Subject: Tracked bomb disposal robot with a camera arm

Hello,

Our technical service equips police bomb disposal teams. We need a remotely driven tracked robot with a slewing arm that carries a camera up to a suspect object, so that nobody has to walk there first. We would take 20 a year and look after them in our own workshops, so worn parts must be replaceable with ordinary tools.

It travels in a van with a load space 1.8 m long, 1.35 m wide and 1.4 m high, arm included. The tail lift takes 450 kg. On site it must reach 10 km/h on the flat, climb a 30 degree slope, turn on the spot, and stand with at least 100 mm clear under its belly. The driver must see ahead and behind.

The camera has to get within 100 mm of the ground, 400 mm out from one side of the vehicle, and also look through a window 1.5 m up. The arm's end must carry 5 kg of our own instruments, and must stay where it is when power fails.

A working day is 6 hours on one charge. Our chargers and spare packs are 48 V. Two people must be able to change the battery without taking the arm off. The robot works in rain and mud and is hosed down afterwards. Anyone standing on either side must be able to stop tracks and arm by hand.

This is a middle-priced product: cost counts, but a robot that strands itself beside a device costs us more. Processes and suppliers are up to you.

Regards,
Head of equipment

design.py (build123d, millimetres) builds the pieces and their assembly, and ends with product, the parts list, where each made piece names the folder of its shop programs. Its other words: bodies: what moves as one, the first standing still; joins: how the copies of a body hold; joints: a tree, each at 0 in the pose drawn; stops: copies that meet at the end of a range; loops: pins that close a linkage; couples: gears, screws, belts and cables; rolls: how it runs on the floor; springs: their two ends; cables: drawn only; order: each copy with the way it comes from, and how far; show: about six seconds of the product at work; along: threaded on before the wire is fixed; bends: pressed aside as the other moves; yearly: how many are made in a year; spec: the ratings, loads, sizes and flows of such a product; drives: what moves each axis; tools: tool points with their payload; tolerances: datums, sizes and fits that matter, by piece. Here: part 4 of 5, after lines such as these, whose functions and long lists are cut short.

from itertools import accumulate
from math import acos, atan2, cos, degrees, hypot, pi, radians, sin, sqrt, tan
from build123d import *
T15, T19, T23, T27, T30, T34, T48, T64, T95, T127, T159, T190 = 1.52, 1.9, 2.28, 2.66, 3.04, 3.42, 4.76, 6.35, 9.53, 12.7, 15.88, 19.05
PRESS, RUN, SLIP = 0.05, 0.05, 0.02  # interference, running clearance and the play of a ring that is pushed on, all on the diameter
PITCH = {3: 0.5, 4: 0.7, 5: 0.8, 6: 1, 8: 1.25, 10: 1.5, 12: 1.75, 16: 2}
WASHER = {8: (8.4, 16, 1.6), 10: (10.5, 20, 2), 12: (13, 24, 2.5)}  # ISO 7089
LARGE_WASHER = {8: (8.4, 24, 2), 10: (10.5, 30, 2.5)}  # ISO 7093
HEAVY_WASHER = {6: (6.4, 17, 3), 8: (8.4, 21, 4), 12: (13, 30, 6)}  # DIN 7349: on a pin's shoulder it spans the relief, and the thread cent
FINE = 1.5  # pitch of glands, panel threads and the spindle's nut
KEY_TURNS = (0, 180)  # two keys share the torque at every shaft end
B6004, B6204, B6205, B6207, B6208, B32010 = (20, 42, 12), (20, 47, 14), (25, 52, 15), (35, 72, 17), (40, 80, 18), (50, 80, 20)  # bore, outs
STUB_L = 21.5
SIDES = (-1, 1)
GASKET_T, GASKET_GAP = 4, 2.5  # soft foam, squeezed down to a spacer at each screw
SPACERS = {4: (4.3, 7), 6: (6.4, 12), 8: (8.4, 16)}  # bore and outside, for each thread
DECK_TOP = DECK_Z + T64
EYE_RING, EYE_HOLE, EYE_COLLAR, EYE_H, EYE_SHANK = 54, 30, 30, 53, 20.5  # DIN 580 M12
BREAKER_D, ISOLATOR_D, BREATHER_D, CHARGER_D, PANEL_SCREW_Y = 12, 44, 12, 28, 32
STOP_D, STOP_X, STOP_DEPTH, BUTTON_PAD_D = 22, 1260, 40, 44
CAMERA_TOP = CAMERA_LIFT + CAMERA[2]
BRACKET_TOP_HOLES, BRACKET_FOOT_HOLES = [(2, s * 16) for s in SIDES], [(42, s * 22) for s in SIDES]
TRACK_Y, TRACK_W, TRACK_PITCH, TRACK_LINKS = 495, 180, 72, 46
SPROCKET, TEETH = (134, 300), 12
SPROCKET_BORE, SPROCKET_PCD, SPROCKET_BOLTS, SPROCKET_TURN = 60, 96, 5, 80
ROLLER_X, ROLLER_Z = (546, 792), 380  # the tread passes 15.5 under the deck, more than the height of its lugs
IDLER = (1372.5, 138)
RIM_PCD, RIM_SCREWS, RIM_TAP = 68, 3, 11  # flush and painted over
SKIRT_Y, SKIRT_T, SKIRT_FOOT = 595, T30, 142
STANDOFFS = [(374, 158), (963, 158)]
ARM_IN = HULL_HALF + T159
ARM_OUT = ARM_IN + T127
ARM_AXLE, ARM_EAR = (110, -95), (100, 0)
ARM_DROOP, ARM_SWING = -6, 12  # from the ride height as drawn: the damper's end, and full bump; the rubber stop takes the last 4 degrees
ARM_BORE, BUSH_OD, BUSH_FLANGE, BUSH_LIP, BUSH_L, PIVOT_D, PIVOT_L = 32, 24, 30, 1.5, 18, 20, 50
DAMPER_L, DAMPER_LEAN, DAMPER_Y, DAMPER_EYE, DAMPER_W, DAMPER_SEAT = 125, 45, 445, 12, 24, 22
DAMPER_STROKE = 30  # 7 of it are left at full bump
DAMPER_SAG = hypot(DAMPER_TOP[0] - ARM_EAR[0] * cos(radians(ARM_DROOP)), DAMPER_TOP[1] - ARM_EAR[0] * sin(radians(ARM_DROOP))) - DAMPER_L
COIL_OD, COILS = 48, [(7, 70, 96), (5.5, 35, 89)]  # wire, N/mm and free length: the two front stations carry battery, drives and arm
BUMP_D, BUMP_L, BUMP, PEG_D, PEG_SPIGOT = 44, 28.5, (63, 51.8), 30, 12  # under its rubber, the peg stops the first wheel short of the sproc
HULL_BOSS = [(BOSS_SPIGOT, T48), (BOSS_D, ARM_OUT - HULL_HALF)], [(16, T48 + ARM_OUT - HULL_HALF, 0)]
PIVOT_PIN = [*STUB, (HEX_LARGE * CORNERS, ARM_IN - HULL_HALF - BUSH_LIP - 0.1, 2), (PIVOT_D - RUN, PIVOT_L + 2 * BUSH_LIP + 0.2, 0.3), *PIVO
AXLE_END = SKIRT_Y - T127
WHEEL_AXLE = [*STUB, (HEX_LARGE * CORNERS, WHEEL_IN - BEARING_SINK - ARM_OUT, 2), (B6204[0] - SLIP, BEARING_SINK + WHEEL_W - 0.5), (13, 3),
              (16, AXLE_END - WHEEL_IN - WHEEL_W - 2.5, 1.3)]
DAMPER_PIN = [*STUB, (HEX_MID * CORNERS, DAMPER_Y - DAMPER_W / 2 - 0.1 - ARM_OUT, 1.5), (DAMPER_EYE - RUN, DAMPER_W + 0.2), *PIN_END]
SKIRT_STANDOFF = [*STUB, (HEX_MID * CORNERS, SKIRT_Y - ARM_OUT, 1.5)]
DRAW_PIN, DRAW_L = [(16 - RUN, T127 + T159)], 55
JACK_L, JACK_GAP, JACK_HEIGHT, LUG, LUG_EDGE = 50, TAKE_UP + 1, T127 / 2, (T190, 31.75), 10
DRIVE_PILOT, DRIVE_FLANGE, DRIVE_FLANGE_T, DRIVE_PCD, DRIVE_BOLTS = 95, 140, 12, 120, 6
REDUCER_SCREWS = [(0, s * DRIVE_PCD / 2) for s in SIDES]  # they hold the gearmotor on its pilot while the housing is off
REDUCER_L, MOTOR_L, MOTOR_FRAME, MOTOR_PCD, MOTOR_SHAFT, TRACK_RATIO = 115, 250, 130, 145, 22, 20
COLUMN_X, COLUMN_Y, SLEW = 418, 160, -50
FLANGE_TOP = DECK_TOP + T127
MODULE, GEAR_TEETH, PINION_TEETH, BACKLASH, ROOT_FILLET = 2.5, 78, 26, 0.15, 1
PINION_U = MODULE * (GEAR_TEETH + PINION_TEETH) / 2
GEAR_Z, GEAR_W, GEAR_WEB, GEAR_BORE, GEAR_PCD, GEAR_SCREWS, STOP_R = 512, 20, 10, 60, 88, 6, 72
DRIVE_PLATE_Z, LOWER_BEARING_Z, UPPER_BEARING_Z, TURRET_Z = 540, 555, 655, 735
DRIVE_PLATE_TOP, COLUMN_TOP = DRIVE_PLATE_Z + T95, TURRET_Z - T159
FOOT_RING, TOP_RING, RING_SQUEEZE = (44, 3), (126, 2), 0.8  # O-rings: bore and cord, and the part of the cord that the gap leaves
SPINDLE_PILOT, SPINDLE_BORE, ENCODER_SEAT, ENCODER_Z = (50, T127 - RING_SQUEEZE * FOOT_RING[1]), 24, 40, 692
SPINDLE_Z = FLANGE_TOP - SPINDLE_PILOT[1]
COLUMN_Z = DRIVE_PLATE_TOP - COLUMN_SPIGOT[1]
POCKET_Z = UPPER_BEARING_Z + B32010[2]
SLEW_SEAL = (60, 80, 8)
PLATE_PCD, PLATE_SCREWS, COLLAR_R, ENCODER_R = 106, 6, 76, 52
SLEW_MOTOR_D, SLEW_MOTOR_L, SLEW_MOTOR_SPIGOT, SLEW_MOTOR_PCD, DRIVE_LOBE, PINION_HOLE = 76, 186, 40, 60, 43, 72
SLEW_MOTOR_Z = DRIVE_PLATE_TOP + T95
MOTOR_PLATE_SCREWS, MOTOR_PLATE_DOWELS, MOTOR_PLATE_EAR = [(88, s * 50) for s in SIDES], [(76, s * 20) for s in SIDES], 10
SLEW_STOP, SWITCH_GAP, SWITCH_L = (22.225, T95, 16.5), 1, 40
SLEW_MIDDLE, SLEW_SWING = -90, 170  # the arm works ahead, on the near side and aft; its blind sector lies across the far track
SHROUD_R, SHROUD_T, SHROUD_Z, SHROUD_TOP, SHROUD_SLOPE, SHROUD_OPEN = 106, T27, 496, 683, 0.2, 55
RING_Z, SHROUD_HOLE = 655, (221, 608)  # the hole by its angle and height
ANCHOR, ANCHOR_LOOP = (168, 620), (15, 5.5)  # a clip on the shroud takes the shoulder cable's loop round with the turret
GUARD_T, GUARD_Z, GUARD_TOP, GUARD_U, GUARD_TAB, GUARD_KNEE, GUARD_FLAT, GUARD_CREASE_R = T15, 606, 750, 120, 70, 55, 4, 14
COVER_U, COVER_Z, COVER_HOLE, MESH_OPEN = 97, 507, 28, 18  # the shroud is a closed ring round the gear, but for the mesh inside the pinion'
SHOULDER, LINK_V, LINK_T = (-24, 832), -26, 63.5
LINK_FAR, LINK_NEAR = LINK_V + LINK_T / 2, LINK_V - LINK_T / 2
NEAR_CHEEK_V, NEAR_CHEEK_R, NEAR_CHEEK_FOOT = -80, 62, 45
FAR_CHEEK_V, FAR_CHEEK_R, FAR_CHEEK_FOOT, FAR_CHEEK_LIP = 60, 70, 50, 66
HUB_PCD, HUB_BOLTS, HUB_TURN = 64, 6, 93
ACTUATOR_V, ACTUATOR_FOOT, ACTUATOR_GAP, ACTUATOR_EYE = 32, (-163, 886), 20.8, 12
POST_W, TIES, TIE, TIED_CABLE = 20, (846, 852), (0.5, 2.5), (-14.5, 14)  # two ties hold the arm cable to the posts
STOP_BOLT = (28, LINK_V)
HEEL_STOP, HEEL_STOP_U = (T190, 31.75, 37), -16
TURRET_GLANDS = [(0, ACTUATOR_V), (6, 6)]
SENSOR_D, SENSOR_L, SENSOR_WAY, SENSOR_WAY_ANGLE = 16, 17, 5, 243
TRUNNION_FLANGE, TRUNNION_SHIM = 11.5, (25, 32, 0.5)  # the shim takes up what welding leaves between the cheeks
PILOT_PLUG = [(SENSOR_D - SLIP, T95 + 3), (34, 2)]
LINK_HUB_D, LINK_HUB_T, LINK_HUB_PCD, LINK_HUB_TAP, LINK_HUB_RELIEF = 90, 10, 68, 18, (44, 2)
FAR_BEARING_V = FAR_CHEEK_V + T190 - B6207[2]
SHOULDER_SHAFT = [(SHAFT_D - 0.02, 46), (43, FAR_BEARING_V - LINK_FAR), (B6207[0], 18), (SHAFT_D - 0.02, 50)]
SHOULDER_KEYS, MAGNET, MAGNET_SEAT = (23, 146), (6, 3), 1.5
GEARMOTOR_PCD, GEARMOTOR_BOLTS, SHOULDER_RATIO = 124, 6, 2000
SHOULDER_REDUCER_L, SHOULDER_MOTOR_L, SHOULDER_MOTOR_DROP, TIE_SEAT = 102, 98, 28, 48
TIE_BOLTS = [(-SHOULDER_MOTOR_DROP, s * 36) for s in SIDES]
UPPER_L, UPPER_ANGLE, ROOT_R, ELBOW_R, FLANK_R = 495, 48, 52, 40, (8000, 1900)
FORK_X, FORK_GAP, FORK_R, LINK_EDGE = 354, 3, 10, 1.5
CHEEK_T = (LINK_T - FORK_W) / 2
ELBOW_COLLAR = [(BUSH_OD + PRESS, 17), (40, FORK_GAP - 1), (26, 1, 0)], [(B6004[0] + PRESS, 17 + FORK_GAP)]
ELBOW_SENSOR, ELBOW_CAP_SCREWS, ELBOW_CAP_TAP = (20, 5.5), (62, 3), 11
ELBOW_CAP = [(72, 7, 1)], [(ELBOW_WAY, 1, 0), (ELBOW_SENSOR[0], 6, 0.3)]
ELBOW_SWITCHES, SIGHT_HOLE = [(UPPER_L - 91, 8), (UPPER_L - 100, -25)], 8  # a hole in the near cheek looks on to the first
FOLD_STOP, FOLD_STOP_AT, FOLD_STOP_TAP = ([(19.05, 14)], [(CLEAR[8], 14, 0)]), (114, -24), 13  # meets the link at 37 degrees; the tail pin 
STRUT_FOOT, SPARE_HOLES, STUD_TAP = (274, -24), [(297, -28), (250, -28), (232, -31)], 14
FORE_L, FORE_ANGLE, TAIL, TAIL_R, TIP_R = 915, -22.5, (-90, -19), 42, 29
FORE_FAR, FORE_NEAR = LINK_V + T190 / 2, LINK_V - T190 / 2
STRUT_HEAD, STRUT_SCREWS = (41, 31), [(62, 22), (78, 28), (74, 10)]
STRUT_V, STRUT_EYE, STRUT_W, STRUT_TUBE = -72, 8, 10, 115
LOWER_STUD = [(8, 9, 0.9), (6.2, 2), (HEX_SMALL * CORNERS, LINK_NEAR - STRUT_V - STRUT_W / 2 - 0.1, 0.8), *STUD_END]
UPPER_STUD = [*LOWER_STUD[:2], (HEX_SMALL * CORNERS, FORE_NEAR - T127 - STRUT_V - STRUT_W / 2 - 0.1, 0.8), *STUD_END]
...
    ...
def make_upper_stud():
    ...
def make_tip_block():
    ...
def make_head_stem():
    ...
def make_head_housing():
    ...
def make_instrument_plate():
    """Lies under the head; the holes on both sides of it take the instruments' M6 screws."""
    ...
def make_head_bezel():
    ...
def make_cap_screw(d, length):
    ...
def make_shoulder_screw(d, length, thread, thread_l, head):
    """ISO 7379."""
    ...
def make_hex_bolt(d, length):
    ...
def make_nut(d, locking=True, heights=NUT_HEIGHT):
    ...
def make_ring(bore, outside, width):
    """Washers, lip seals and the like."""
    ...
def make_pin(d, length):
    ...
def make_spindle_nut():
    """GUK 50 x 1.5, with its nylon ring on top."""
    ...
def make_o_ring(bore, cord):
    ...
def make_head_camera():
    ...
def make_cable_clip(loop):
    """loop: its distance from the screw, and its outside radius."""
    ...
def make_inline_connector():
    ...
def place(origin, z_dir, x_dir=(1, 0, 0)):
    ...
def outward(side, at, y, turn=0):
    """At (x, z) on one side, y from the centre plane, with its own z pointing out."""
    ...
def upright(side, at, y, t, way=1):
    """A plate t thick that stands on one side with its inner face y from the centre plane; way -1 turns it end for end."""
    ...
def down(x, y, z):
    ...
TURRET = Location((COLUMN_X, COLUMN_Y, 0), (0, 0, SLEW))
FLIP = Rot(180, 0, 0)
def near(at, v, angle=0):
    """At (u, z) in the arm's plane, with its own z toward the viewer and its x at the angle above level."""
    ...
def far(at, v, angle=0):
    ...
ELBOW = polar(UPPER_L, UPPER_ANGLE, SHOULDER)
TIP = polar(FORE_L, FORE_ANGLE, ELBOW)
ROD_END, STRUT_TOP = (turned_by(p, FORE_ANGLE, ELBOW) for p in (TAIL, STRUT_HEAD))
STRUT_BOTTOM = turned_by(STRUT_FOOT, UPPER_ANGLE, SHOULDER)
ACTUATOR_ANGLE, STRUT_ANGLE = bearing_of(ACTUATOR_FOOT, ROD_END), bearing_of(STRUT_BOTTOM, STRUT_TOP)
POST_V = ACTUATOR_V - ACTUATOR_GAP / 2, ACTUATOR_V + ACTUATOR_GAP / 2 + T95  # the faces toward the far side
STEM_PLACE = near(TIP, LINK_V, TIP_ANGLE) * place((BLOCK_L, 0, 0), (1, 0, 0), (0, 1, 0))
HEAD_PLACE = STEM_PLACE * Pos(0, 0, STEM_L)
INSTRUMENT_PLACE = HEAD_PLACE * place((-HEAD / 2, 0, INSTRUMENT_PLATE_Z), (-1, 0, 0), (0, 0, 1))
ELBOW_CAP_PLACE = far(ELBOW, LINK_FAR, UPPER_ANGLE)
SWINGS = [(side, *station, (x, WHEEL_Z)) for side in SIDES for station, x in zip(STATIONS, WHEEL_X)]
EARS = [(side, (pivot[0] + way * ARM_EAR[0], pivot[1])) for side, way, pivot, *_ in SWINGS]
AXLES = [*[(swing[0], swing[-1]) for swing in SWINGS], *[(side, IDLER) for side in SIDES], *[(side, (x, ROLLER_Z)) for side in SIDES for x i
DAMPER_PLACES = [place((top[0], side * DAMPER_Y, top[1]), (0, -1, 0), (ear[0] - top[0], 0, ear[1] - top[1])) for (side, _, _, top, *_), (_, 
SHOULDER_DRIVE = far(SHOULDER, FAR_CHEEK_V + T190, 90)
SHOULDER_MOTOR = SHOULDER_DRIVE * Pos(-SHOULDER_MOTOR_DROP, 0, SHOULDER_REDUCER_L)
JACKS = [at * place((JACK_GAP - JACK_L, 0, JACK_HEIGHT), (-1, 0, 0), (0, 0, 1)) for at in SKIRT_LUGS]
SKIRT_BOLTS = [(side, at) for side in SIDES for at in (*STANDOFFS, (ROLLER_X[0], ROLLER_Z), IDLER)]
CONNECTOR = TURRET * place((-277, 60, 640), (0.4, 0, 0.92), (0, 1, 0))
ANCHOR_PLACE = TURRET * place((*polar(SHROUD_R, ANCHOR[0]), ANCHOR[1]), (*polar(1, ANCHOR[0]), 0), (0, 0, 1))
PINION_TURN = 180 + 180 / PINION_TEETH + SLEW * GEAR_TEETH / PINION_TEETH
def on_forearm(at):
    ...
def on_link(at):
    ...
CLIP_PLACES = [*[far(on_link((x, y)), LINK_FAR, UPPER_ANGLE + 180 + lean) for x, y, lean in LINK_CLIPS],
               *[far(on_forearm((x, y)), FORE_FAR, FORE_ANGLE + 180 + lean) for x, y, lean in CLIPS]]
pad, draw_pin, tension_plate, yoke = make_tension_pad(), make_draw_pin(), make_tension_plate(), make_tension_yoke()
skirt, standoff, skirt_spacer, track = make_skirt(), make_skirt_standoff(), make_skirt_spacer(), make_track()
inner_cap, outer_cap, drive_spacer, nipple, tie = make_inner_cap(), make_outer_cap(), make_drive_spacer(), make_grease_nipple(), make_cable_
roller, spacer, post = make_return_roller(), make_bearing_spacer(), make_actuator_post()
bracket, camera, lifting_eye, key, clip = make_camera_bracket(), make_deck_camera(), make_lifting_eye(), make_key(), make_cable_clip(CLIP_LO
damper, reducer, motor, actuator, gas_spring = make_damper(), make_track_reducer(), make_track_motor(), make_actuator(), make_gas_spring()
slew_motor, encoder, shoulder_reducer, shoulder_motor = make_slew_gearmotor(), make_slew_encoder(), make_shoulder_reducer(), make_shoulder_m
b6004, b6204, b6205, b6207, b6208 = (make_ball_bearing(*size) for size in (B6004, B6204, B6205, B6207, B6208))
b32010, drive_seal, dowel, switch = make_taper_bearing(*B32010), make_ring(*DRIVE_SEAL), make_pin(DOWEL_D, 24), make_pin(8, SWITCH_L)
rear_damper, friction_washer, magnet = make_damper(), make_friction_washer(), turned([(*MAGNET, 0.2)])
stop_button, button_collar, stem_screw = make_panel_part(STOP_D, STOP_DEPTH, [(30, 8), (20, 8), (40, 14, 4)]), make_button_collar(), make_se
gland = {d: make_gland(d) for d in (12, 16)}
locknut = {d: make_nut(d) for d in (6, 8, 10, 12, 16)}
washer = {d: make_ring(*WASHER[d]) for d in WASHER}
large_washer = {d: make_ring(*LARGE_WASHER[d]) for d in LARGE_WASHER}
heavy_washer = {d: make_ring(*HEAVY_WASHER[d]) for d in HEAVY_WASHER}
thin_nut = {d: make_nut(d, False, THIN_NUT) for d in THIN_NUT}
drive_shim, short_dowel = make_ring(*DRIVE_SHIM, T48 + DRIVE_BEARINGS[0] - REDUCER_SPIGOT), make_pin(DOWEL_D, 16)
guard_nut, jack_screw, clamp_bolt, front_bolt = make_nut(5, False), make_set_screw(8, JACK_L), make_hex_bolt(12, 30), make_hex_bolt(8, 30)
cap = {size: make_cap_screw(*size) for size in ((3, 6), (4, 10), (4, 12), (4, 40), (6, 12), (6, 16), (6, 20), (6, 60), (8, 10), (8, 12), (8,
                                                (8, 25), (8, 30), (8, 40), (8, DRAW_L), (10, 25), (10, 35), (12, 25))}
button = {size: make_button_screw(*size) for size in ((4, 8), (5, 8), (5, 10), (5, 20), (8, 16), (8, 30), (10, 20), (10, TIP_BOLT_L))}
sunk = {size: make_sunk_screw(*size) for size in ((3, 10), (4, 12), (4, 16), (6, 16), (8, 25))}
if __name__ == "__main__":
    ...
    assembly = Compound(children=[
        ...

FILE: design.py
        *[upright(s, IDLER, AXLE_END, T127) * yoke for s in SIDES],  # Tension yoke
        *[at * jack_screw for at in JACKS],  # Jack screw
        *[Pos(0, s * TRACK_Y, 0) * track for s in SIDES],  # Track
        *[outward(s, at, ARM_OUT - STUB_L) * standoff for s in SIDES for at in STANDOFFS],  # Skirt standoff
        *[outward(s, (ROLLER_X[0], ROLLER_Z), AXLE_END) * skirt_spacer for s in SIDES],  # Skirt spacer
        *[upright(s, (0, 0), SKIRT_Y, SKIRT_T) * skirt for s in SIDES],  # Skirt
        *[outward(s, at, SKIRT_Y + SKIRT_T) * washer[8] for s, at in SKIRT_BOLTS],  # Skirt washer
        *[outward(s, at, SKIRT_Y + SKIRT_T + WASHER[8][2]) * button[8, 16] for s, at in SKIRT_BOLTS if at in STANDOFFS],  # Short skirt screw
        *[outward(s, at, SKIRT_Y + SKIRT_T + WASHER[8][2]) * button[8, 30] for s, at in SKIRT_BOLTS if at not in STANDOFFS],  # Long skirt screw
        # slew
        Pos(COLUMN_X, COLUMN_Y, DECK_TOP) * make_base_flange(),  # Base flange-1
        *[Pos(x, y, FLANGE_TOP) * cap[10, 35] for x, y in COLUMN_BOLTS],  # Flange bolt
        Pos(COLUMN_X, COLUMN_Y, (DECK_TOP + SPINDLE_Z) / 2) * make_o_ring(*FOOT_RING),  # Foot seal-1
        Pos(COLUMN_X, COLUMN_Y, SPINDLE_Z) * make_slew_spindle(),  # Slew spindle-1
        Pos(COLUMN_X, COLUMN_Y, GEAR_Z) * make_slew_gear(),  # Slew gear-1
        *[Pos(COLUMN_X + x, COLUMN_Y + y, GEAR_Z + GEAR_WEB) * cap[8, 40] for x, y in circle_of(GEAR_PCD, GEAR_SCREWS, 30)],  # Gear screw
        Pos(COLUMN_X, COLUMN_Y) * Pos(*STOP_SCREW, GEAR_Z + GEAR_WEB) * cap[8, 10],  # Slew stop screw-1
        *[TURRET * at * b32010[0] for at in (Pos(0, 0, LOWER_BEARING_Z), down(0, 0, POCKET_Z))],  # Slew bearing cone
        *[TURRET * at * b32010[1] for at in (Pos(0, 0, LOWER_BEARING_Z), down(0, 0, POCKET_Z))],  # Slew bearing cup
        TURRET * Pos(0, 0, POCKET_Z) * make_spindle_nut(),  # Spindle nut-1
        TURRET * Pos(0, 0, COLUMN_Z) * make_ring(*SLEW_SEAL),  # Slew seal-1
        TURRET * Pos(0, 0, COLUMN_Z) * make_column(),  # Column-1
        TURRET * Pos(0, 0, COLUMN_TOP - RING_SQUEEZE * TOP_RING[1] / 2) * make_o_ring(*TOP_RING),  # Top seal-1
        TURRET * Pos(0, 0, POCKET_Z) * encoder[0],  # Slew encoder stator-1
        TURRET * Pos(0, 0, POCKET_Z) * encoder[1],  # Slew encoder rotor-1
        *[TURRET * Pos(u, v, ENCODER_Z + 14) * cap[4, 40] for u, v in ENCODER_SCREWS],  # Encoder screw
        TURRET * Pos(0, 0, DRIVE_PLATE_Z) * make_drive_plate(),  # Drive plate-1
        *[TURRET * down(u, v, DRIVE_PLATE_Z) * cap[6, 20] for u, v in circle_of(PLATE_PCD, PLATE_SCREWS)],  # Drive plate screw
        TURRET * Pos(-STOP_R, 0, DRIVE_PLATE_Z - SLEW_STOP[2] / 2) * make_slew_stop(),  # Slew stop-1
        *[TURRET * Pos(u, v, GEAR_Z + GEAR_WEB + 8 + SWITCH_GAP) * switch for u, v in SLEW_SWITCHES],  # Limit switch
        *[TURRET * Pos(u, v, DRIVE_PLATE_TOP) * thin_nut[8] for u, v in SLEW_SWITCHES],  # Switch nut
        TURRET * Pos(0, 0, DRIVE_PLATE_TOP) * make_motor_plate(),  # Motor plate-1
        *[TURRET * Pos(u, v, DRIVE_PLATE_Z) * short_dowel for u, v in MOTOR_PLATE_DOWELS],  # Motor plate dowel
        *[TURRET * Pos(u, v, SLEW_MOTOR_Z) * washer[8] for u, v in MOTOR_PLATE_SCREWS],  # Motor plate washer
        *[TURRET * Pos(u, v, SLEW_MOTOR_Z + WASHER[8][2]) * cap[8, 20] for u, v in MOTOR_PLATE_SCREWS],  # Motor plate screw
        TURRET * Pos(PINION_U, 0, SLEW_MOTOR_Z) * slew_motor[0],  # Slew gearmotor-1
        TURRET * Location((PINION_U, 0, SLEW_MOTOR_Z), (0, 0, PINION_TURN)) * slew_motor[1],  # Slew motor shaft-1
        *[TURRET * down(u, v, DRIVE_PLATE_TOP) * cap[6, 20] for u, v in SLEW_MOTOR_BOLTS],  # Slew motor screw
        TURRET * Location((PINION_U, 0, GEAR_Z - 1), (0, 0, PINION_TURN)) * make_slew_pinion(),  # Slew pinion-1
        TURRET * down(PINION_U, 0, GEAR_Z - 1) * large_washer[8],  # Pinion washer-1
        TURRET * down(PINION_U, 0, GEAR_Z - 3) * button[8, 16],  # Pinion screw-1
        TURRET * Pos(0, 0, COVER_Z) * make_pinion_cover(),  # Pinion cover-1
        TURRET * Pos(0, 0, COVER_Z) * make_cover_floor(),  # Cover floor-1
        TURRET * Pos(0, 0, SHROUD_Z) * make_shroud(),  # Shroud-1
        TURRET * Pos(0, 0, RING_Z) * make_shroud_ring(),  # Shroud ring-1
        TURRET * Pos(0, 0, GUARD_Z) * make_guard(),  # Guard-1
        TURRET * Pos(0, 0, GUARD_TOP) * make_guard_lid(),  # Guard lid-1
        *[TURRET * radial(a, SHROUD_R + GUARD_T, z).location * button[5, 10] for a, z in GUARD_SCREWS],  # Guard screw
        *[TURRET * radial(a, SHROUD_R - SHROUD_T - 0.08, z).location * FLIP * guard_nut for a, z in GUARD_SCREWS],  # Guard nut
        ANCHOR_PLACE * make_cable_clip(ANCHOR_LOOP),  # Anchor clip-1
        ANCHOR_PLACE * Pos(0, 0, 1.5) * button[5, 10],  # Anchor screw-1
        ANCHOR_PLACE * down(0, 0, -SHROUD_T - 0.08) * guard_nut,  # Anchor nut-1
        # turret and shoulder
        TURRET * Pos(0, 0, COLUMN_TOP) * make_turret_plate(),  # Turret plate-1
        *[TURRET * Pos(u, v, TURRET_Z) * cap[8, 30] for u, v in COLLAR_SCREWS],  # Turret screw
        *[TURRET * Pos(u, v, COLUMN_TOP - DOWEL_DEPTH) * dowel for u, v in COLLAR_DOWELS],  # Turret dowel
        near(SHOULDER, NEAR_CHEEK_V + T95) * make_near_cheek(),  # Near cheek-1
        TURRET * place((SHOULDER[0], FAR_CHEEK_V, SHOULDER[1]), (0, 1, 0), (-1, 0, 0)) * make_far_cheek(),  # Far cheek-1
        *[near((ACTUATOR_FOOT[0], TURRET_Z), v) * post for v in POST_V],  # Actuator post
        TURRET * Pos(HEEL_STOP_U, LINK_V, TURRET_Z) * make_heel_stop(),  # Heel stop-1
        *[TURRET * Pos(ACTUATOR_FOOT[0], ACTUATOR_V, z) * tie for z in TIES],  # Cable tie
        TURRET * Pos(*STOP_BOLT, TURRET_Z + 40) * make_hex_bolt(10, 50),  # Shoulder stop bolt-1
        TURRET * Pos(*STOP_BOLT, TURRET_Z) * make_nut(10, False),  # Shoulder stop nut-1
        far(SHOULDER, NEAR_CHEEK_V + T95, HUB_TURN) * make_trunnion(),  # Trunnion-1
        *[near(SHOULDER, NEAR_CHEEK_V) * Pos(x, y) * button[10, 20] for x, y in circle_of(HUB_PCD, HUB_BOLTS, HUB_TURN)],  # Hub bolt
        near(SHOULDER, NEAR_CHEEK_V + PILOT_PLUG[0][1]) * make_pilot_plug(),  # Pilot plug-1
        near(SHOULDER, LINK_NEAR + B6205[2]) * make_pin(SENSOR_D - 0.05, SENSOR_L),  # Shoulder sensor-1
        near(SHOULDER, LINK_NEAR) * make_ring(*TRUNNION_SHIM),  # Trunnion shim-1
        far(SHOULDER, LINK_NEAR) * b6205[0],  # Near bearing inner-1
        far(SHOULDER, LINK_NEAR) * b6205[1],  # Near bearing outer-1
        far(SHOULDER, FAR_BEARING_V) * b6207[0],  # Far bearing inner-1
        far(SHOULDER, FAR_BEARING_V) * b6207[1],  # Far bearing outer-1
        near(SHOULDER, LINK_FAR, UPPER_ANGLE) * make_shoulder_hub(),  # Shoulder hub-1
        *[far(SHOULDER, LINK_FAR, UPPER_ANGLE) * Pos(x, y) * sunk[8, 25] for x, y in circle_of(LINK_HUB_PCD, HUB_BOLTS, 30)],  # Link hub screw
        far(SHOULDER, LINK_FAR - SHOULDER_SHAFT[0][1], UPPER_ANGLE) * make_shoulder_shaft(),  # Shoulder shaft-1
        *[far(SHOULDER, LINK_FAR - SHOULDER_SHAFT[0][1] + z, UPPER_ANGLE + turn) * key for turn in KEY_TURNS for z in SHOULDER_KEYS],  # Key
        near(SHOULDER, LINK_FAR - SHOULDER_SHAFT[0][1] + MAGNET_SEAT) * magnet,  # Sensor magnet-1
        SHOULDER_DRIVE * shoulder_reducer[0],  # Shoulder reducer-1
        far(SHOULDER, FAR_CHEEK_V + T190, UPPER_ANGLE) * shoulder_reducer[1],  # Shoulder output-1
        SHOULDER_DRIVE * shoulder_reducer[2],  # Shoulder input-1
        SHOULDER_MOTOR * shoulder_motor[0],  # Shoulder motor-1
        SHOULDER_MOTOR * shoulder_motor[1],  # Shoulder rotor-1
        *[SHOULDER_DRIVE * Pos(x, y, SHOULDER_REDUCER_L + TIE_SEAT) * cap[6, 60] for x, y in TIE_BOLTS],  # Tie bolt
        *[far(SHOULDER, FAR_CHEEK_V + T190 + 12) * Pos(x, y) * cap[8, 25] for x, y in circle_of(GEARMOTOR_PCD, GEARMOTOR_BOLTS)],  # Reducer screw
        # arm
        near(SHOULDER, LINK_FAR, UPPER_ANGLE) * make_upper_link(),  # Upper link-1
        near(ELBOW, FORE_FAR, FORE_ANGLE) * make_forearm(),  # Forearm-1
        near(ELBOW, FORE_NEAR + ELBOW_COLLAR[0][0][1]) * make_elbow_collar(),  # Elbow collar-1
        near(ELBOW, LINK_FAR - 0.5) * make_elbow_pin(),  # Elbow pin-1
        near(ELBOW, LINK_FAR) * b6205[0],  # Elbow bearing inner-1
        near(ELBOW, LINK_FAR) * b6205[1],  # Elbow bearing outer-1
        near(ELBOW, FORE_NEAR - FORK_GAP) * b6004[0],  # Fork bearing inner-1
        near(ELBOW, FORE_NEAR - FORK_GAP) * b6004[1],  # Fork bearing outer-1
        near(ELBOW, FORE_NEAR - FORK_GAP - B6004[2]) * large_washer[10],  # Elbow washer-1
        near(ELBOW, FORE_NEAR - FORK_GAP - B6004[2] - LARGE_WASHER[10][2]) * button[10, 20],  # Elbow screw-1
        far(ELBOW, LINK_FAR - 0.5 - MAGNET_SEAT) * magnet,  # Sensor magnet-2
        ELBOW_CAP_PLACE * make_elbow_cap(),  # Elbow cap-1
        ELBOW_CAP_PLACE * Pos(0, 0, length_of(ELBOW_CAP[0]) - ELBOW_SENSOR[1]) * make_pin(ELBOW_SENSOR[0] - RUN, ELBOW_SENSOR[1]),  # Elbow sensor-1
        *[ELBOW_CAP_PLACE * Pos(x, y, length_of(ELBOW_CAP[0])) * sunk[4, 16] for x, y in circle_of(*ELBOW_CAP_SCREWS)],  # Elbow cap screw
        *[far(on_link(at), FORE_FAR + SWITCH_GAP) * switch for at in ELBOW_SWITCHES],  # Elbow switch
        *[far(on_link(at), LINK_FAR) * thin_nut[8] for at in ELBOW_SWITCHES],  # Switch nut
        far(on_forearm(FOLD_STOP_AT), FORE_FAR) * make_fold_stop(),  # Fold stop-1
        far(on_forearm(FOLD_STOP_AT), FORE_FAR + length_of(FOLD_STOP[0])) * cap[8, 25],  # Fold stop screw-1
        far(ROD_END, FORE_FAR - TAIL_SEAT[1]) * make_tail_pin(),  # Tail pin-1
        near(ROD_END, FORE_NEAR) * large_washer[10],  # Tail washer-1
        near(ROD_END, FORE_NEAR - LARGE_WASHER[10][2]) * button[10, 20],  # Tail screw-1
        far(ROD_END, ACTUATOR_V + 10.1) * heavy_washer[8],  # Rod washer-1
        far(ROD_END, ACTUATOR_V + 10.1 + HEAVY_WASHER[8][2]) * locknut[8],  # Rod nut-1
        near(ACTUATOR_FOOT, POST_V[0] - T95) * make_shoulder_screw(ACTUATOR_EYE, ACTUATOR_GAP + 2 * T95 + 0.1, 10, 16, (18, 9)),  # Actuator pin-1
        far(ACTUATOR_FOOT, POST_V[1] + 0.1) * washer[10],  # Actuator washer-1
        far(ACTUATOR_FOOT, POST_V[1] + 0.1 + WASHER[10][2]) * locknut[10],  # Actuator nut-1
        near(ACTUATOR_FOOT, ACTUATOR_V, ACTUATOR_ANGLE) * actuator[0],  # Actuator housing-1
        near(ACTUATOR_FOOT, ACTUATOR_V, ACTUATOR_ANGLE) * actuator[1],  # Actuator tube-1
        near(ROD_END, ACTUATOR_V, ACTUATOR_ANGLE) * actuator[2],  # Actuator rod-1
        near(ELBOW, FORE_NEAR, FORE_ANGLE) * make_strut_bracket(),  # Strut bracket-1
        *[near(on_forearm(at), FORE_NEAR - T127) * button[5, 20] for at in STRUT_SCREWS],  # Strut bracket screw
        near(STRUT_BOTTOM, LINK_NEAR + length_of(LOWER_STUD[:2])) * make_lower_stud(),  # Lower stud-1
        near(STRUT_TOP, FORE_NEAR - T127 + length_of(UPPER_STUD[:2])) * make_upper_stud(),  # Upper stud-1
        *[near(at, STRUT_V - STRUT_W / 2 - 0.1) * heavy_washer[6] for at in (STRUT_BOTTOM, STRUT_TOP)],  # Strut washer
        *[near(at, STRUT_V - STRUT_W / 2 - 0.1 - HEAVY_WASHER[6][2]) * locknut[6] for at in (STRUT_BOTTOM, STRUT_TOP)],  # Strut nut
        near(STRUT_TOP, STRUT_V, STRUT_ANGLE + 180) * gas_spring[0],  # Gas spring cylinder-1
        near(STRUT_BOTTOM, STRUT_V, STRUT_ANGLE) * gas_spring[1],  # Gas spring rod-1
        *[at * clip for at in CLIP_PLACES],  # Cable clip
        *[at * Pos(0, 0, 1.5) * button[5, 10] for at in CLIP_PLACES],  # Clip screw
        # tip and head
        *[near(TIP, v, FORE_ANGLE) * friction_washer for v in (FORE_NEAR, FORE_FAR + FRICTION_T)],  # Friction washer
        near(TIP, BLOCK_FAR, TIP_ANGLE) * make_tip_block(),  # Tip block-1
        near(TIP, BLOCK_FAR - BLOCK_T) * button[10, TIP_BOLT_L],  # Tip bolt-1
        far(TIP, BLOCK_FAR) * large_washer[10],  # Tip washer-1
        far(TIP, BLOCK_FAR + LARGE_WASHER[10][2]) * make_ring(*TIP_SPRING),  # Disc spring-1
        far(TIP, BLOCK_FAR + LARGE_WASHER[10][2] + TIP_SPRING[2]) * locknut[10],  # Tip nut-1
        near(on_forearm(TIP_STOPS[0]), FORE_NEAR - FRICTION_T) * make_cap_screw(5, 25),  # Tip stop screw-1
        STEM_PLACE * Pos(0, 0, -STEM[0][1]) * make_head_stem(),  # Head stem-1
        *[STEM_PLACE * radial(180, r - DIMPLE[1] - 0.39 + STEM_SCREW_L, z).location * stem_screw for z, r in STEM_SCREWS],  # Stem screw
        HEAD_PLACE * make_head_housing(),  # Head housing-1
        HEAD_PLACE * Pos(0, 0, HEAD_L - HEAD_SEAT[1]) * make_head_camera(),  # Head camera-1
        HEAD_PLACE * Pos(0, 0, HEAD_L - HEAD_STEP + HEAD_RING[1] / 2) * make_o_ring(*HEAD_RING),  # Head seal-1
        HEAD_PLACE * Pos(0, 0, HEAD_L) * make_head_bezel(),  # Head bezel-1
        *[HEAD_PLACE * Pos(x, y, HEAD_L + T48) * sunk[3, 10] for x, y in HEAD_SCREWS],  # Bezel screw
        INSTRUMENT_PLACE * make_instrument_plate(),  # Instrument plate-1
        *[INSTRUMENT_PLACE * Pos(x, y, T48) * sunk[4, 12] for x, y in INSTRUMENT_SCREWS],  # Instrument screw
        HEAD_PLACE * radial(0, HEAD / 2, HEAD_GLAND_Z).location * gland[12],  # Small gland
        *[TURRET * Pos(u, v, TURRET_Z) * gland[12] for u, v in TURRET_GLANDS],  # Small gland
        CONNECTOR * make_inline_connector(),  # Inline connector-1
    ])


def copies(name, count=1, block=0):
    """The names of count copies, from the given block of that many."""
    return [f"{name}-{block * count + k + 1}" for k in range(count)]


def one(*names, n=1):
    return [f"{name}-{n}" for name in names]


def world(location, *point):
    return [round(v, 3) for v in (location * Pos(*point)).position]


def way_of(location, *direction):
    return [round(v, 5) for v in (location * Pos(*direction)).position - location.position]


def thread(d, start, end, male=False, pitch=None):
    return {"male": male, "d": d, "pitch": pitch or PITCH[d], "from": list(start), "to": list(end)}


def through(d, places, z0, z1, pitch=None):
    return [thread(d, (*at, z0), (*at, z1), pitch=pitch) for at in places]


def stud_threads(table, both=True):
    ends = [(table[0], 0, 1), (table[-1], length_of(table), -1)][:1 + both]
    return [thread(step[0], (0, 0, z), (0, 0, z + way * step[1]), True) for step, z, way in ends]


def made(name, material, finish, **more):
    return {name: {"folder": name.lower().replace(" ", "_"), "material": material, "finish": finish, **more}}


def bought(names, what, finish="zinc steel", **more):
    return {name: {"bought": what, "finish": finish, **more} for name in names.split(", ")}


STEEL, S355, C45, ALLOY, FREE = "mild steel S235", "structural steel S355", "steel C45", "alloy steel 42CrMo4", "free-cutting steel 11SMnPb30"
CASE, ALU, BRONZE = "case-hardening steel 16MnCr5", "aluminium 6061-T6", "phosphor bronze"
BLACK, ZINC, BLACKED = "#1d1e22 paint", "zinc steel", "blackened steel"
COIL_OVER, REAR_COIL_OVER = (f"coil-over damper 132 x {DAMPER_STROKE} with spring {rate} N/mm, free length {free}" for _, rate, free in COILS)
ACTUATOR = f"linear actuator 24 V 3 kN, stroke {ACTUATOR_STROKE}, {ACTUATOR_SHUT} between eyes when shut, 10 mm/s, self-locking, bushed eyes 12, limit switches, IP66"
REDUCER = f"two-stage planetary reducer {TRACK_RATIO}:1, size 140, hollow output 35"
SERVO = "brushless servo motor 48 V 3 kW, 9.55 N m to 3000 rpm, 4800 rpm at most, 130 frame, with spring-applied brake and encoder"
SLEW_GEARMOTOR = "DC motor 24 V 100 W with 400:1 planetary gearhead and power-off brake"
SHOULDER_REDUCER = "double worm and planetary reducer 2000:1, hollow output 35"
DC_MOTOR = "DC motor 24 V 200 W 3000 rpm with power-off brake, IP65"

PIECES = {}
for name in ("Tub", "Bulkhead", "Prong wall", "Prong end", "Prong skin", "Button pad", "Deck frame", "Cross member", "Deck boss", "Eye boss", "Eye bar", "Stop peg",
             "Bay rail", "Battery bearer", "Bearer block", "Battery guide", "Battery runner", "Battery keeper", "Tray tab", "Camera bracket", "Wheel back", "Idler back",
             "Drive plate", "Motor plate", "Slew stop", "Pinion cover", "Cover floor", "Shroud", "Shroud ring", "Guard", "Guard lid", "Turret plate", "Near cheek",
             "Far cheek", "Heel stop"):
    PIECES |= made(name, STEEL, BLACK)
for name in ("Side plate", "Pivot doubler", "Tension pad", "Pivot hub", "Wheel rim", "Wheel face", "Idler rim", "Idler face", "Actuator post"):
    PIECES |= made(name, S355, BLACK)
for name in ("Deck", "Arm seat", "Deck lid", "Battery hatch", "Skirt", "Skirt lug", "Base flange", "Column", "Drive housing", "Return roller", "Inner cap", "Outer cap",
             "Forearm", "Elbow cap"):
    PIECES |= made(name, ALU, BLACK)

for entry in (
    made("Hull boss", STEEL, BLACK, threads=through(16, [(0, 0)], 0, length_of(HULL_BOSS[0]))),
    made("Deck gasket", "foam", "black rubber"), made("Hatch gasket", "foam", "black rubber"),  # soft closed-cell EPDM
    made("Seam strap", ALU, "aluminium"),
    made("Electronics tray", ALU, "aluminium"), made("Control board", "FR4", "green plastic"), made("Arm driver board", "FR4", "green plastic"),
    made("Swing arm", S355, BLACK, threads=through(16, [ARM_AXLE, ARM_EAR], 0, T127)),
    made("Bush", BRONZE, "bronze"),
    made("Pivot pin", ALLOY, ZINC, threads=stud_threads(PIVOT_PIN)), made("Damper pin", ALLOY, ZINC, threads=stud_threads(DAMPER_PIN)),
    made("Wheel axle", ALLOY, ZINC, threads=stud_threads(WHEEL_AXLE)), made("Skirt standoff", "aluminium 7075-T6", BLACK, threads=stud_threads(SKIRT_STANDOFF, False)),
    made("Wheel hub", ALU, "aluminium"), made("Bearing spacer", STEEL, "steel"), made("Skirt spacer", FREE, ZINC),
    made("Tension plate", S355, BLACK, threads=through(16, [(0, 0)], 0, T159)), made("Tension yoke", ALU, "aluminium"), made("Draw pin", C45, ZINC),
    made("Drive spacer", ALU, "aluminium"), made("Elbow pin", ALLOY, BLACKED), made("Elbow collar", C45, BLACKED), made("Fold stop", FREE, ZINC),
    made("Sprocket", "wear steel 450 HB", BLACKED), made("Sprocket hub", C45, BLACKED), made("Drive shaft", ALLOY, "steel"), made("End washer", STEEL, BLACKED),
    made("Slew spindle", C45, "steel"), made("Slew gear", CASE, "steel"), made("Slew pinion", CASE, "steel"),
    made("Trunnion", C45, BLACKED), made("Pilot plug", FREE, BLACKED),
    made("Shoulder hub", ALLOY, BLACKED), made("Shoulder shaft", ALLOY, BLACKED),
    made("Upper link", ALU, BLACK, threads=through(8, [STRUT_FOOT], LINK_T, LINK_T - STUD_TAP) + through(8, ELBOW_SWITCHES, 0, CHEEK_T, 1)),
    made("Tail pin", ALLOY, ZINC), made("Strut bracket", STEEL, BLACK, threads=through(8, [STRUT_HEAD], 0, T127)),
    made("Lower stud", ALLOY, ZINC, threads=stud_threads(LOWER_STUD)), made("Upper stud", ALLOY, ZINC, threads=stud_threads(UPPER_STUD)),
    made("Friction washer", "phenolic laminate", "brown plastic"),
    made("Tip block", ALU, BLACK), made("Head stem", ALLOY, BLACKED), made("Head housing", ALU, "aluminium"), made("Head bezel", ALU, "aluminium"),
    made("Instrument plate", ALU, "aluminium"),
    bought("Front bolt", "ISO4017 M8x30"), bought("Jack screw", f"ISO4026 M8x{JACK_L}"), bought("Clamp bolt", "ISO4017 M12x30"), bought("Shoulder stop bolt", "ISO4017 M10x50"),
    bought("Board screw", "ISO4762 M3x6"), bought("Unit screw", "ISO4762 M4x10"), bought("Encoder screw", "ISO4762 M4x40"), bought("Hatch screw", "ISO4762 M4x12"),
    bought("Tray screw", "ISO4762 M6x12"), bought("Tie bolt", "ISO4762 M6x60"), bought("Drive plate screw, Slew motor screw", "ISO4762 M6x20"), bought("Slew stop screw", "ISO4762 M8x10"),
    bought("Terminal screw", "ISO4762 M8x12"), bought("Battery screw, Runner screw", "ISO4762 M8x16"), bought("Motor plate screw", "ISO4762 M8x20"),
    bought("Gearmotor screw", "ISO4762 M6x16"), bought("Draw screw", f"ISO4762 M8x{DRAW_L}"), bought("Stem screw", f"ISO4026 M6x{STEM_SCREW_L}"),
    bought("Motor screw, Reducer screw, Fold stop screw", "ISO4762 M8x25"), bought("Housing screw, Turret screw", "ISO4762 M8x30"),
    bought("Gear screw", "ISO4762 M8x40"), bought("Sprocket bolt", "ISO4762 M10x25"), bought("Flange bolt", "ISO4762 M10x35"), bought("End screw", "ISO4762 M12x25"),
    bought("Panel screw, Controller screw", "ISO7380 M4x8"), bought("Bracket screw", "ISO7380 M5x8", BLACKED), bought("Camera screw, Guard screw, Clip screw, Anchor screw", "ISO7380 M5x10"),
    bought("Strut bracket screw", "ISO7380 M5x20"), bought("Tip stop screw", "ISO4762 M5x25"), bought("Elbow screw", "ISO7380 M10x20", BLACKED),
    bought("Short skirt screw, Pinion screw", "ISO7380 M8x16"), bought("Long skirt screw", "ISO7380 M8x30"), bought("Hub bolt, Tail screw", "ISO7380 M10x20"),
    bought("Tip bolt", f"ISO7380 M10x{TIP_BOLT_L}"), bought("Bezel screw", "ISO10642 M3x10"), bought("Instrument screw", "ISO10642 M4x12"), bought("Rim screw", "ISO10642 M4x12", BLACK), bought("Deck screw", "ISO10642 M6x16", BLACK),
    bought("Link hub screw", "ISO10642 M8x25"), bought("Elbow cap screw", "ISO10642 M4x16"), bought("Strut nut", "ISO7040 M6"),
    bought("Front nut, Runner nut, Damper nut, Rod nut", "ISO7040 M8"), bought("Actuator nut, Tip nut", "ISO7040 M10"), bought("Pivot nut", "ISO7040 M12", BLACKED),
    bought("Wheel nut", "ISO7040 M16", BLACKED),
    bought("Guard nut, Anchor nut", "ISO4032 M5", BLACK), bought("Shoulder stop nut", "ISO4032 M10"), bought("Stub nut", "ISO4035 M16", BLACKED), bought("Switch nut", "ISO4035 M8x1"),
    *[bought(f"{name} spacer", f"spacer sleeve {SPACERS[d][0]} x {SPACERS[d][1]} x {GASKET_GAP}", material="steel") for name, d in (("Hatch", 4), ("Deck", 6), ("Front", 8))],
    bought("Drive shim", "set of shim rings 70 x 80, 0.8 in all", "steel", material="steel"), bought("Trunnion shim", "set of shim rings 25 x 32, 0.5 in all", "steel", material="steel"),
    bought("Front washer, Skirt washer, Motor plate washer", "ISO7089 M8"), bought("Sprocket washer, Actuator washer", "ISO7089 M10"),
    bought("Clamp washer", "ISO7089 M12"), bought("Pinion washer", "large washer ISO 7093 M8", material="steel"),
    bought("Pivot washer", "heavy washer DIN 7349 M12", material="steel"), bought("Damper washer, Rod washer", "heavy washer DIN 7349 M8", material="steel"),
    bought("Strut washer", "heavy washer DIN 7349 M6", BLACKED, material="steel"),
    bought("Tail washer, Tip washer", "large washer ISO 7093 M10", material="steel"), bought("Elbow washer", "large washer ISO 7093 M10", BLACKED, material="steel"),
    bought("Grease nipple", "grease nipple DIN 71412 A M6", material="steel", threads=[thread(6, (0, 0, 0), (0, 0, -5), True)]),
    bought("Turret dowel", "ISO2338 8x24", "steel"), bought("Motor plate dowel", "ISO2338 8x16", "steel"),
    bought("Small gland", "GLAND M12", "black plastic"), bought("Large gland", "GLAND M16", "black plastic"),
    *[bought(f"{name} seal", "ORING {}x{}".format(*size), "black rubber") for name, size in (("Foot", FOOT_RING), ("Top", TOP_RING), ("Head", HEAD_RING))],
    *[bought(f"{name} bearing inner, {name} bearing outer", f"sealed ball bearing {size}-2RS", "steel", material="steel")
      for name, size in (("Near", 6205), ("Far", 6207), ("Elbow", 6205), ("Fork", 6004))],
    bought("Drive bearing inner, Drive bearing outer", "sealed ball bearing 6208-2RS C3", "steel", material="steel"),  # its two tight seats take up the extra play
    bought("Wheel bearing inner, Wheel bearing outer", "sealed ball bearing 6204-2RS C3", "steel", material="steel"),  # its tight seat takes up the extra play
    bought("Slew bearing cone, Slew bearing cup", "tapered roller bearing 32010 X", "steel", material="steel"),
    bought("Drive seal", "shaft lip seal 40 x 62 x 7 NBR", "black rubber", material="rubber NBR", grams=25),
    bought("Slew seal", "shaft lip seal 60 x 80 x 8 NBR", "black rubber", material="rubber NBR", grams=35),
    bought("Key", "parallel key DIN 6885 A 10 x 8 x 40", "steel", material="steel"),
    bought("Spindle nut", "self-locking bearing nut GUK 50 x 1.5, with nylon insert", "steel", material="steel", threads=through(50, [(0, 0)], 0, 14, FINE)),
    bought("Disc spring", "stack of 4 disc springs DIN 2093 28 x 10.2 x 1.5, nested in parallel, free height 6.7, 10.4 kN as fitted", BLACKED, material="spring steel", grams=25),
    bought("Sensor magnet", "diametrically magnetised neodymium magnet 6 x 3, N35H", "steel", material="steel", grams=0.6),
    bought("Actuator pin", "shoulder screw ISO 7379 12 x 40, M10", material="steel",
           threads=[thread(10, (0, 0, -ACTUATOR_GAP - 2 * T95 - 0.1), (0, 0, -ACTUATOR_GAP - 2 * T95 - 16.1), True)]),
    bought("Lifting eye", "lifting eye bolt DIN 580 M12", BLACK, material="steel", threads=[thread(12, (0, 0, 0), (0, 0, -EYE_SHANK), True)]),
    bought("Bump stop", f"rubber sleeve {PEG_D} x {BUMP_D} x {BUMP_L}, 70 Shore A", "black rubber", material="rubber NR", grams=27),
    bought("Rubber mount", "anti-vibration mount 20 x 20, M6 male and female", "black rubber", material="rubber NR", grams=18,
           threads=[thread(6, (0, 0, 0), (0, 0, -10), True), thread(6, (0, 0, MOUNT_H), (0, 0, MOUNT_H - 8))]),
    bought("Board post", "spacer M3 x 8, male and female", "brass", material="brass",
           threads=[thread(3, (0, 0, 0), (0, 0, -6), True), thread(3, (0, 0, BOARD_LIFT), (0, 0, BOARD_LIFT - 6))]),
    bought("Cable clip", "P-clip 6, nylon", "black plastic", material="PA6", grams=1),
    bought("Anchor clip", "rubber-lined steel P-clip 8, DIN 3016", "black rubber", material="steel", grams=6),
    bought("Cable tie", "stainless steel cable tie 2.5", "steel", material="stainless steel 304", flexible=True),
    bought("Inline connector", "inline circular connector, 12 poles, IP67, keyed", "black plastic", material="PA6", grams=45),
    bought("Track", "endless rubber track 180 x 72 x 46 with steel cords and cores", "#3a3836 rubber", material="rubber NR", grams=24000),
    bought("Damper body", COIL_OVER, BLACKED, material="steel", grams=220), bought("Damper rod", COIL_OVER, "chrome", material="steel", grams=130),
    bought("Rear damper body", REAR_COIL_OVER, BLACKED, material="steel", grams=220), bought("Rear damper rod", REAR_COIL_OVER, "chrome", material="steel", grams=130),
    bought("Damper spring", COIL_OVER, BLACK, material="spring steel", grams=280), bought("Rear damper spring", REAR_COIL_OVER, BLACK, material="spring steel", grams=150),
    bought("Reducer case", REDUCER, "aluminium", material="aluminium", grams=6200,
           threads=through(8, circle_of(DRIVE_PCD, DRIVE_BOLTS), 0, -16) + through(6, REDUCER_SCREWS, 0, -16) + through(8, circle_of(MOTOR_PCD, 4), -REDUCER_L, 16 - REDUCER_L)),
    bought("Reducer output", REDUCER, "steel", material="steel", grams=1200), bought("Reducer input", REDUCER, "steel", material="steel", grams=600),
    bought("Motor stator", SERVO, BLACK, material="aluminium", grams=9500), bought("Motor rotor", SERVO, "steel", material="steel", grams=3300),
    bought("Slew gearmotor", SLEW_GEARMOTOR, BLACK, material="steel", grams=3200, threads=through(6, circle_of(SLEW_MOTOR_PCD, 4, 45), 0, 14)),
    bought("Slew motor shaft", SLEW_GEARMOTOR, "steel", material="steel", grams=250,
           threads=through(8, [(0, 0)], GEAR_Z - 0.5 - SLEW_MOTOR_Z, GEAR_Z + 17 - SLEW_MOTOR_Z)),
    bought("Shoulder reducer", SHOULDER_REDUCER, "#8d9096 paint", material="steel", grams=4900, threads=through(6, TIE_BOLTS, SHOULDER_REDUCER_L, SHOULDER_REDUCER_L - 16)),
    bought("Shoulder output", SHOULDER_REDUCER, "steel", material="steel", grams=900), bought("Shoulder input", SHOULDER_REDUCER, "steel", material="steel", grams=200),
    bought("Shoulder motor", DC_MOTOR, "#8d9096 paint", material="steel", grams=2600), bought("Shoulder rotor", DC_MOTOR, "steel", material="steel", grams=800),
    bought("Actuator housing", ACTUATOR, "black plastic", material="aluminium", grams=1700), bought("Actuator tube", ACTUATOR, "aluminium", material="aluminium", grams=650),
    bought("Actuator rod", ACTUATOR, "chrome", material="stainless steel 304", grams=450),
    bought("Gas spring cylinder", "gas spring 8/18, stroke 70, 300 N, with eyes", BLACK, material="steel", grams=110),
    bought("Gas spring rod", "gas spring 8/18, stroke 70, 300 N, with eyes", BLACKED, material="steel", grams=75),
    bought("Slew encoder stator", "hollow-shaft absolute encoder 40, 14 bit, CAN", "black plastic", material="aluminium", grams=120),
    bought("Slew encoder rotor", "hollow-shaft absolute encoder 40, 14 bit, CAN", "aluminium", material="aluminium", grams=40),
    bought("Shoulder sensor", "magnetic angle sensor 16 x 17, 5 V", "black plastic", material="PA6", grams=10),
    *[bought(name, f"inductive proximity switch M8 x 1, 10 to 30 V{kind}", "steel", material="stainless steel 304", grams=15, threads=[thread(8, (0, 0, 0), (0, 0, SWITCH_L), True, 1)])
      for name, kind in (("Limit switch", ""), ("Elbow switch", ", flush, reduction factor 1, range 2 on aluminium as on steel, PNP normally closed"))],
    bought("Elbow sensor", "flat absolute magnetic angle sensor 20 x 5.5, 5 V, potted", "black plastic", material="PA6", grams=6),
    bought("Deck camera", "day and night camera with LED lamp, 12 V 6 W, IP67", "black plastic", material="aluminium", grams=180,
           threads=through(5, BRACKET_TOP_HOLES, CAMERA_TOP, CAMERA_TOP - 10)),
    bought("Head camera", "camera module 38 with sealed lens, 12 V 2 W", "black plastic", material="aluminium", grams=55),
    bought("Battery", "LiFePO4 battery 48 V 100 Ah with protection, thermistors, CAN and three sunk handles", "#2b3a55 paint", material="steel", grams=43000,
           threads=through(8, [(TERMINAL_X - BATTERY_X, y) for y in FUSE_Y], TERMINAL_H, TERMINAL_H - 14)),
    bought("Traction controller", "servo drive 48 V, 75 A and 125 A peak, with safe torque off, safe brake output, and CAN with a switchable 120 ohm terminator", "aluminium",
           material="aluminium", grams=1400),
    bought("Brake chopper", "brake chopper 60 V with resistor 1.5 ohm, 10 kJ", "aluminium", material="aluminium", grams=450),
    bought("Fan", "circulating fan 12 V 3 W, 60 frame, on a foot", "black plastic", material="PA6", grams=80),
    bought("Arm converter", "DC-DC converter 48 V to 24 V 40 A", "aluminium", material="aluminium", grams=780),
    bought("Logic converter", "DC-DC converter 48 V to 12 V 10 A", "aluminium", material="aluminium", grams=140),
    bought("Radio", "encrypted data and video radio 12 V 10 W", "dark grey paint", material="aluminium", grams=260),
    bought("Video encoder", "four-channel video encoder 12 V 5 W, with a supply pair looped through to each camera's plug", "dark grey paint", material="aluminium", grams=130),
    bought("Contactor", "main contactor 350 A with mirror contact, coil 12 V 2 W", "black plastic", material="PA6", grams=430),
    bought("Precharge resistor", "aluminium-housed resistor 47 ohm 50 W", "brass", material="aluminium", grams=30),
    bought("Dump resistor", "aluminium-housed resistor 2.2 ohm 50 W", "brass", material="aluminium", grams=30),
    bought("Main fuse", "terminal fuse 300 A 58 V on its bar", "black plastic", material="PA6", grams=80),
    bought("Charging fuse", "terminal fuse 40 A 58 V on its bar", "black plastic", material="PA6", grams=80),
    bought("Breaker", "push-button circuit breaker 5 A 60 V, M12 neck, with boot", "black plastic", material="PA6", grams=25,
           threads=[thread(BREAKER_D, (0, 0, 0), (0, 0, -10), True, FINE)]),
    bought("Fuse block", "fuse block with fuses 100 A, 100 A and 30 A, 58 V", "black plastic", material="PA6", grams=190),
    bought("Return bar", "bus bar 350 A, four studs", "black plastic", material="PA6", grams=200),
    bought("Stop button", "latching stop button 22, two break contacts, with gasket, IP66", "red plastic", material="PA6", grams=60, threads=[thread(STOP_D, (0, 0, 0), (0, 0, -12), True, FINE)]),
    bought("Button collar", "guard collar 60 for a stop button 22, with gasket", "yellow plastic", material="PA6", grams=18),
    bought("Isolator", "battery isolator switch 350 A 48 V, with gasket", "red plastic", material="PA6", grams=190),
    bought("Charging socket", "capped charging socket 48 V 30 A, with gasket", "black plastic", material="PA6", grams=70),
    bought("Breather", "membrane vent M12 with gasket, IP67", "black plastic", material="PA6", grams=3, threads=[thread(BREATHER_D, (0, 0, 0), (0, 0, -10), True, FINE)]),
    bought("Antenna", "sprung whip antenna 190, on a flanged foot with side cable entry", "black plastic", material="PA6", grams=90),
):
    PIECES |= entry

# ================================================================ bodies, joints and joins
# Threads without a locknut have medium threadlocker, which also seals those that go through hull and head; the jack screws have a nylon patch,
# and the drive housings sit on flange sealant. None of these is listed as a join
UP, DOWN, FORWARD, AFT, ACROSS = [0, 0, 1], [0, 0, -1], [-1, 0, 0], [1, 0, 0], [0, 1, 0]
NEAR, FAR, OUT = way_of(TURRET, 0, -1, 0), way_of(TURRET, 0, 1, 0), way_of(TURRET, 1, 0, 0)
SIDE_NAME = {-1: "near", 1: "far"}
WHEEL_NAMES = [*[f"{SIDE_NAME[s]} wheel {k + 1}" for s in SIDES for k in range(4)], *[f"{SIDE_NAME[s]} idler" for s in SIDES],
               *[f"{SIDE_NAME[s]} roller {k + 1}" for s in SIDES for k in range(2)]]
CLIP_NAMES, CLIP_SCREWS = (copies(name, len(CLIP_PLACES)) for name in ("Cable clip", "Clip screw"))
HEAD_GLAND_NAME, *TURRET_GLAND_NAMES = copies("Small gland", 7)[4:]
BODIES, JOINTS, JOINS, LOOPS, COUPLES, SPRINGS, STOPS, BENDS = {"hull": []}, [], [], [], [], [], [], []


def in_arm(at, v=LINK_V):
    return world(TURRET, at[0], v, at[1])


def joint(name, on, at, axis, members, kind="hinge", moves=None, **more):
    BODIES[moves or name] = members
    JOINTS.append({"name": name, "type": kind, "on": on, "moves": moves or name, "at": list(at), "axis": list(axis), **more})


def join(how, first, others):
    JOINS.extend([first, other, how] for other in others)


def wheel_parts(k):
    """Hub or roller, its rims as (ring, face, back), and the screws of each rim."""
    if k >= 10:
        return f"Return roller-{k - 9}", [], []
    kind, first = ("Wheel", 2 * k) if k < 8 else ("Idler", 2 * (k - 8))
    rims = [one(f"{kind} rim", f"{kind} face", f"{kind} back", n=first + j + 1) for j in range(2)]
    return f"Wheel hub-{k + 1}", rims, [copies("Rim screw", RIM_SCREWS, 2 * k + j) for j in range(2)]


def damper_parts(k):
    """Body, rod and spring of a station's coil-over."""
    kind, n = ("Damper", "Rear damper")[k % 4 // 2], k // 4 * 2 + k % 2 + 1
    return one(f"{kind} body", f"{kind} rod", f"{kind} spring", n=n)


def hull_bosses(k):
    return copies("Hull boss", 4, k), copies("Hull boss", 8, k + 1)


for k, side in enumerate(SIDES):
    n, name, plate = k + 1, SIDE_NAME[side], f"Side plate-{k + 1}"
    # MIG fillet welds, unbroken wherever they close the hull
    join("weld", plate, [*one("Tub", "Bulkhead", "Deck frame"), *one("Prong skin", "Eye bar", "Tension pad", n=n), *copies("Cross member", 2),
                         *copies("Tray tab", 2, k), *copies("Stop peg", 4, k), *sum(hull_bosses(k), [])])
    join("weld", f"Prong wall-{n}", ["Tub-1", "Bulkhead-1", *one("Prong skin", "Eye bar", "Bay rail", "Battery runner", n=n)])
    join("weld", f"Prong end-{n}", ["Tub-1", *one("Prong wall", "Prong skin", n=n)])
    join("weld", f"Prong skin-{n}", ["Tub-1", "Deck frame-1", *one("Eye bar", "Button pad", n=n)])
    join("weld", f"Battery bearer-{n}", one("Battery keeper", "Bearer block", "Battery guide", n=n))
    join("weld", f"Cross member-{n}", ["Deck frame-1", *copies("Deck boss", 2, k)])
    join("weld", f"Skirt-{n}", [f"Skirt lug-{n}"])
    join("press", f"Drive housing-{n}", [f"Drive seal-{n}", *copies("Drive bearing outer", 2, k)])
    join("press", f"Drive shaft-{n}", copies("Drive bearing inner", 2, k))
    centre = (SPROCKET[0], side * TRACK_Y, SPROCKET[1])
    joint(f"{name} sprocket", "hull", centre, ACROSS,
          [*one("Drive shaft", "Sprocket hub", "Sprocket", "End washer", "End screw", "Reducer output", n=n), *copies("Key", 4, k),
           *copies("Drive bearing inner", 2, k), *copies("Sprocket washer", SPROCKET_BOLTS, k), *copies("Sprocket bolt", SPROCKET_BOLTS, k)])
    joint(f"{name} rotor", "hull", (SPROCKET[0], side * 180, SPROCKET[1]), ACROSS, one("Motor rotor", "Reducer input", n=n))
    COUPLES.append({"follows": f"{name} rotor", "drive": f"{name} sprocket", "ratio": TRACK_RATIO, "between": one("Reducer input", "Reducer output", n=n), "unit": True})
join("weld", "Tub-1", ["Bulkhead-1", "Deck frame-1", *copies("Battery bearer", 2), *copies("Bearer block", 2), *copies("Battery guide", 2)])
join("weld", "Deck frame-1", ["Bulkhead-1", *copies("Eye boss", 2)])

for k, ((side, way, pivot, top, _, _), (_, ear)) in enumerate(zip(SWINGS, EARS)):
    n, arm, damper_name = k + 1, WHEEL_NAMES[k].replace("wheel", "swing arm"), WHEEL_NAMES[k].replace("wheel", "damper")
    at, (body, rod, spring) = DAMPER_PLACES[k], damper_parts(k)
    joint(arm, "hull", (pivot[0], side * (ARM_IN + PIVOT_L / 2), pivot[1]), (0, -way, 0),
          [*one("Swing arm", "Pivot hub", "Grease nipple", "Damper pin", "Damper washer", "Damper nut", "Wheel axle", "Inner cap", "Bearing spacer", "Outer cap", "Wheel nut", n=n),
           *copies("Bush", 2, k), *copies("Wheel bearing inner", 2, k), f"Stub nut-{n}", f"Stub nut-{n + 8}"], range=[ARM_DROOP, ARM_SWING])
    joint(damper_name, "hull", world(at, 0, 0, 0), ACROSS, [body, spring])
    joint(damper_name + " rod", damper_name, world(at, DAMPER_L / 2, 0, 0), way_of(at, -1, 0, 0), [rod], "slide",
          range=[round(end - DAMPER_SAG, 2) for end in (0, DAMPER_STROKE)])
    LOOPS.append({"between": [damper_name + " rod", arm], "at": world(at, DAMPER_L, 0, 0), "axis": ACROSS})
    SPRINGS.append({"copy": spring, "from": [damper_name, world(at, DAMPER_SEAT, 0, 0)], "to": [damper_name + " rod", world(at, DAMPER_L - DAMPER_SEAT, 0, 0)]})
    STOPS += [{"joint": arm, "at": ARM_SWING, "between": one("Swing arm", "Bump stop", n=n)}, {"joint": arm, "at": ARM_DROOP, "between": [rod, body]}]
    BENDS.append(one("Bump stop", "Swing arm", n=n))
    join("weld", f"Pivot doubler-{n}", [f"Side plate-{k // 4 + 1}", *one("Hull boss", "Stop peg", n=n)])
    join("weld", f"Swing arm-{n}", [f"Pivot hub-{n}"])
    join("press", f"Pivot hub-{n}", copies("Bush", 2, k))
    join("glue", f"Stop peg-{n}", [f"Bump stop-{n}"])

for k, (side, (x, z)) in enumerate(AXLES):
    hub, rims, screws = wheel_parts(k)
    joint(WHEEL_NAMES[k], WHEEL_NAMES[k].replace("wheel", "swing arm") if k < 8 else "hull", (x, side * TRACK_Y, z), ACROSS,
          [hub, *sum(rims + screws, []), *copies("Wheel bearing outer", 2, k)])
    for ring, *plates in rims:
        join("weld", ring, plates)
    join("press", hub, copies("Wheel bearing outer", 2, k))
    n = SIDES.index(side) + 1
    COUPLES.append({"follows": WHEEL_NAMES[k], "drive": f"{SIDE_NAME[side]} sprocket", "between": [rims[-1][0] if rims else hub, f"Sprocket-{n}"], "belt": f"Track-{n}"})

# The limit switches slow the last 10 degrees of the slew, and the stop meets its screw 1 degree past each end.
joint("slew", "hull", (COLUMN_X, COLUMN_Y, 620), UP,
      [*one("Column", "Slew seal", "Slew encoder stator", "Top seal", "Drive plate", "Slew stop", "Motor plate", "Slew gearmotor", "Pinion cover", "Cover floor", "Shroud", "Shroud ring", "Guard", "Guard lid",
            "Turret plate", "Near cheek", "Far cheek", "Heel stop", "Shoulder stop bolt", "Shoulder stop nut", "Trunnion", "Trunnion shim", "Pilot plug", "Shoulder sensor", "Near bearing inner",
            "Far bearing outer", "Shoulder reducer", "Shoulder motor", "Actuator pin", "Actuator washer", "Actuator nut", "Inline connector"), *TURRET_GLAND_NAMES,
       *one("Anchor clip", "Anchor screw", "Anchor nut"), *copies("Cable tie", 2),
       *copies("Switch nut", 2), *copies("Motor plate dowel", 2), *copies("Motor plate washer", 2), *copies("Motor plate screw", 2), *copies("Guard nut", 4),
       *copies("Slew bearing cup", 2), *copies("Encoder screw", 2), *copies("Drive plate screw", PLATE_SCREWS), *copies("Limit switch", 2), *copies("Slew motor screw", 4),
       *copies("Guard screw", 4), *copies("Turret screw", 6), *copies("Turret dowel", 2), *copies("Actuator post", 2), *copies("Hub bolt", HUB_BOLTS),
       *copies("Reducer screw", GEARMOTOR_BOLTS), *copies("Tie bolt", 2)], moves="turret", range=[SLEW_MIDDLE + s * SLEW_SWING - SLEW for s in SIDES])
joint("slew pinion", "turret", world(TURRET, PINION_U, 0, DRIVE_PLATE_TOP + 10), UP, one("Slew pinion", "Slew motor shaft", "Pinion washer", "Pinion screw"))
COUPLES.append({"follows": "slew pinion", "drive": "slew", "ratio": GEAR_TEETH / PINION_TEETH, "between": one("Slew pinion", "Slew gear")})
ELBOW_OPEN = 180 - UPPER_ANGLE + FORE_ANGLE
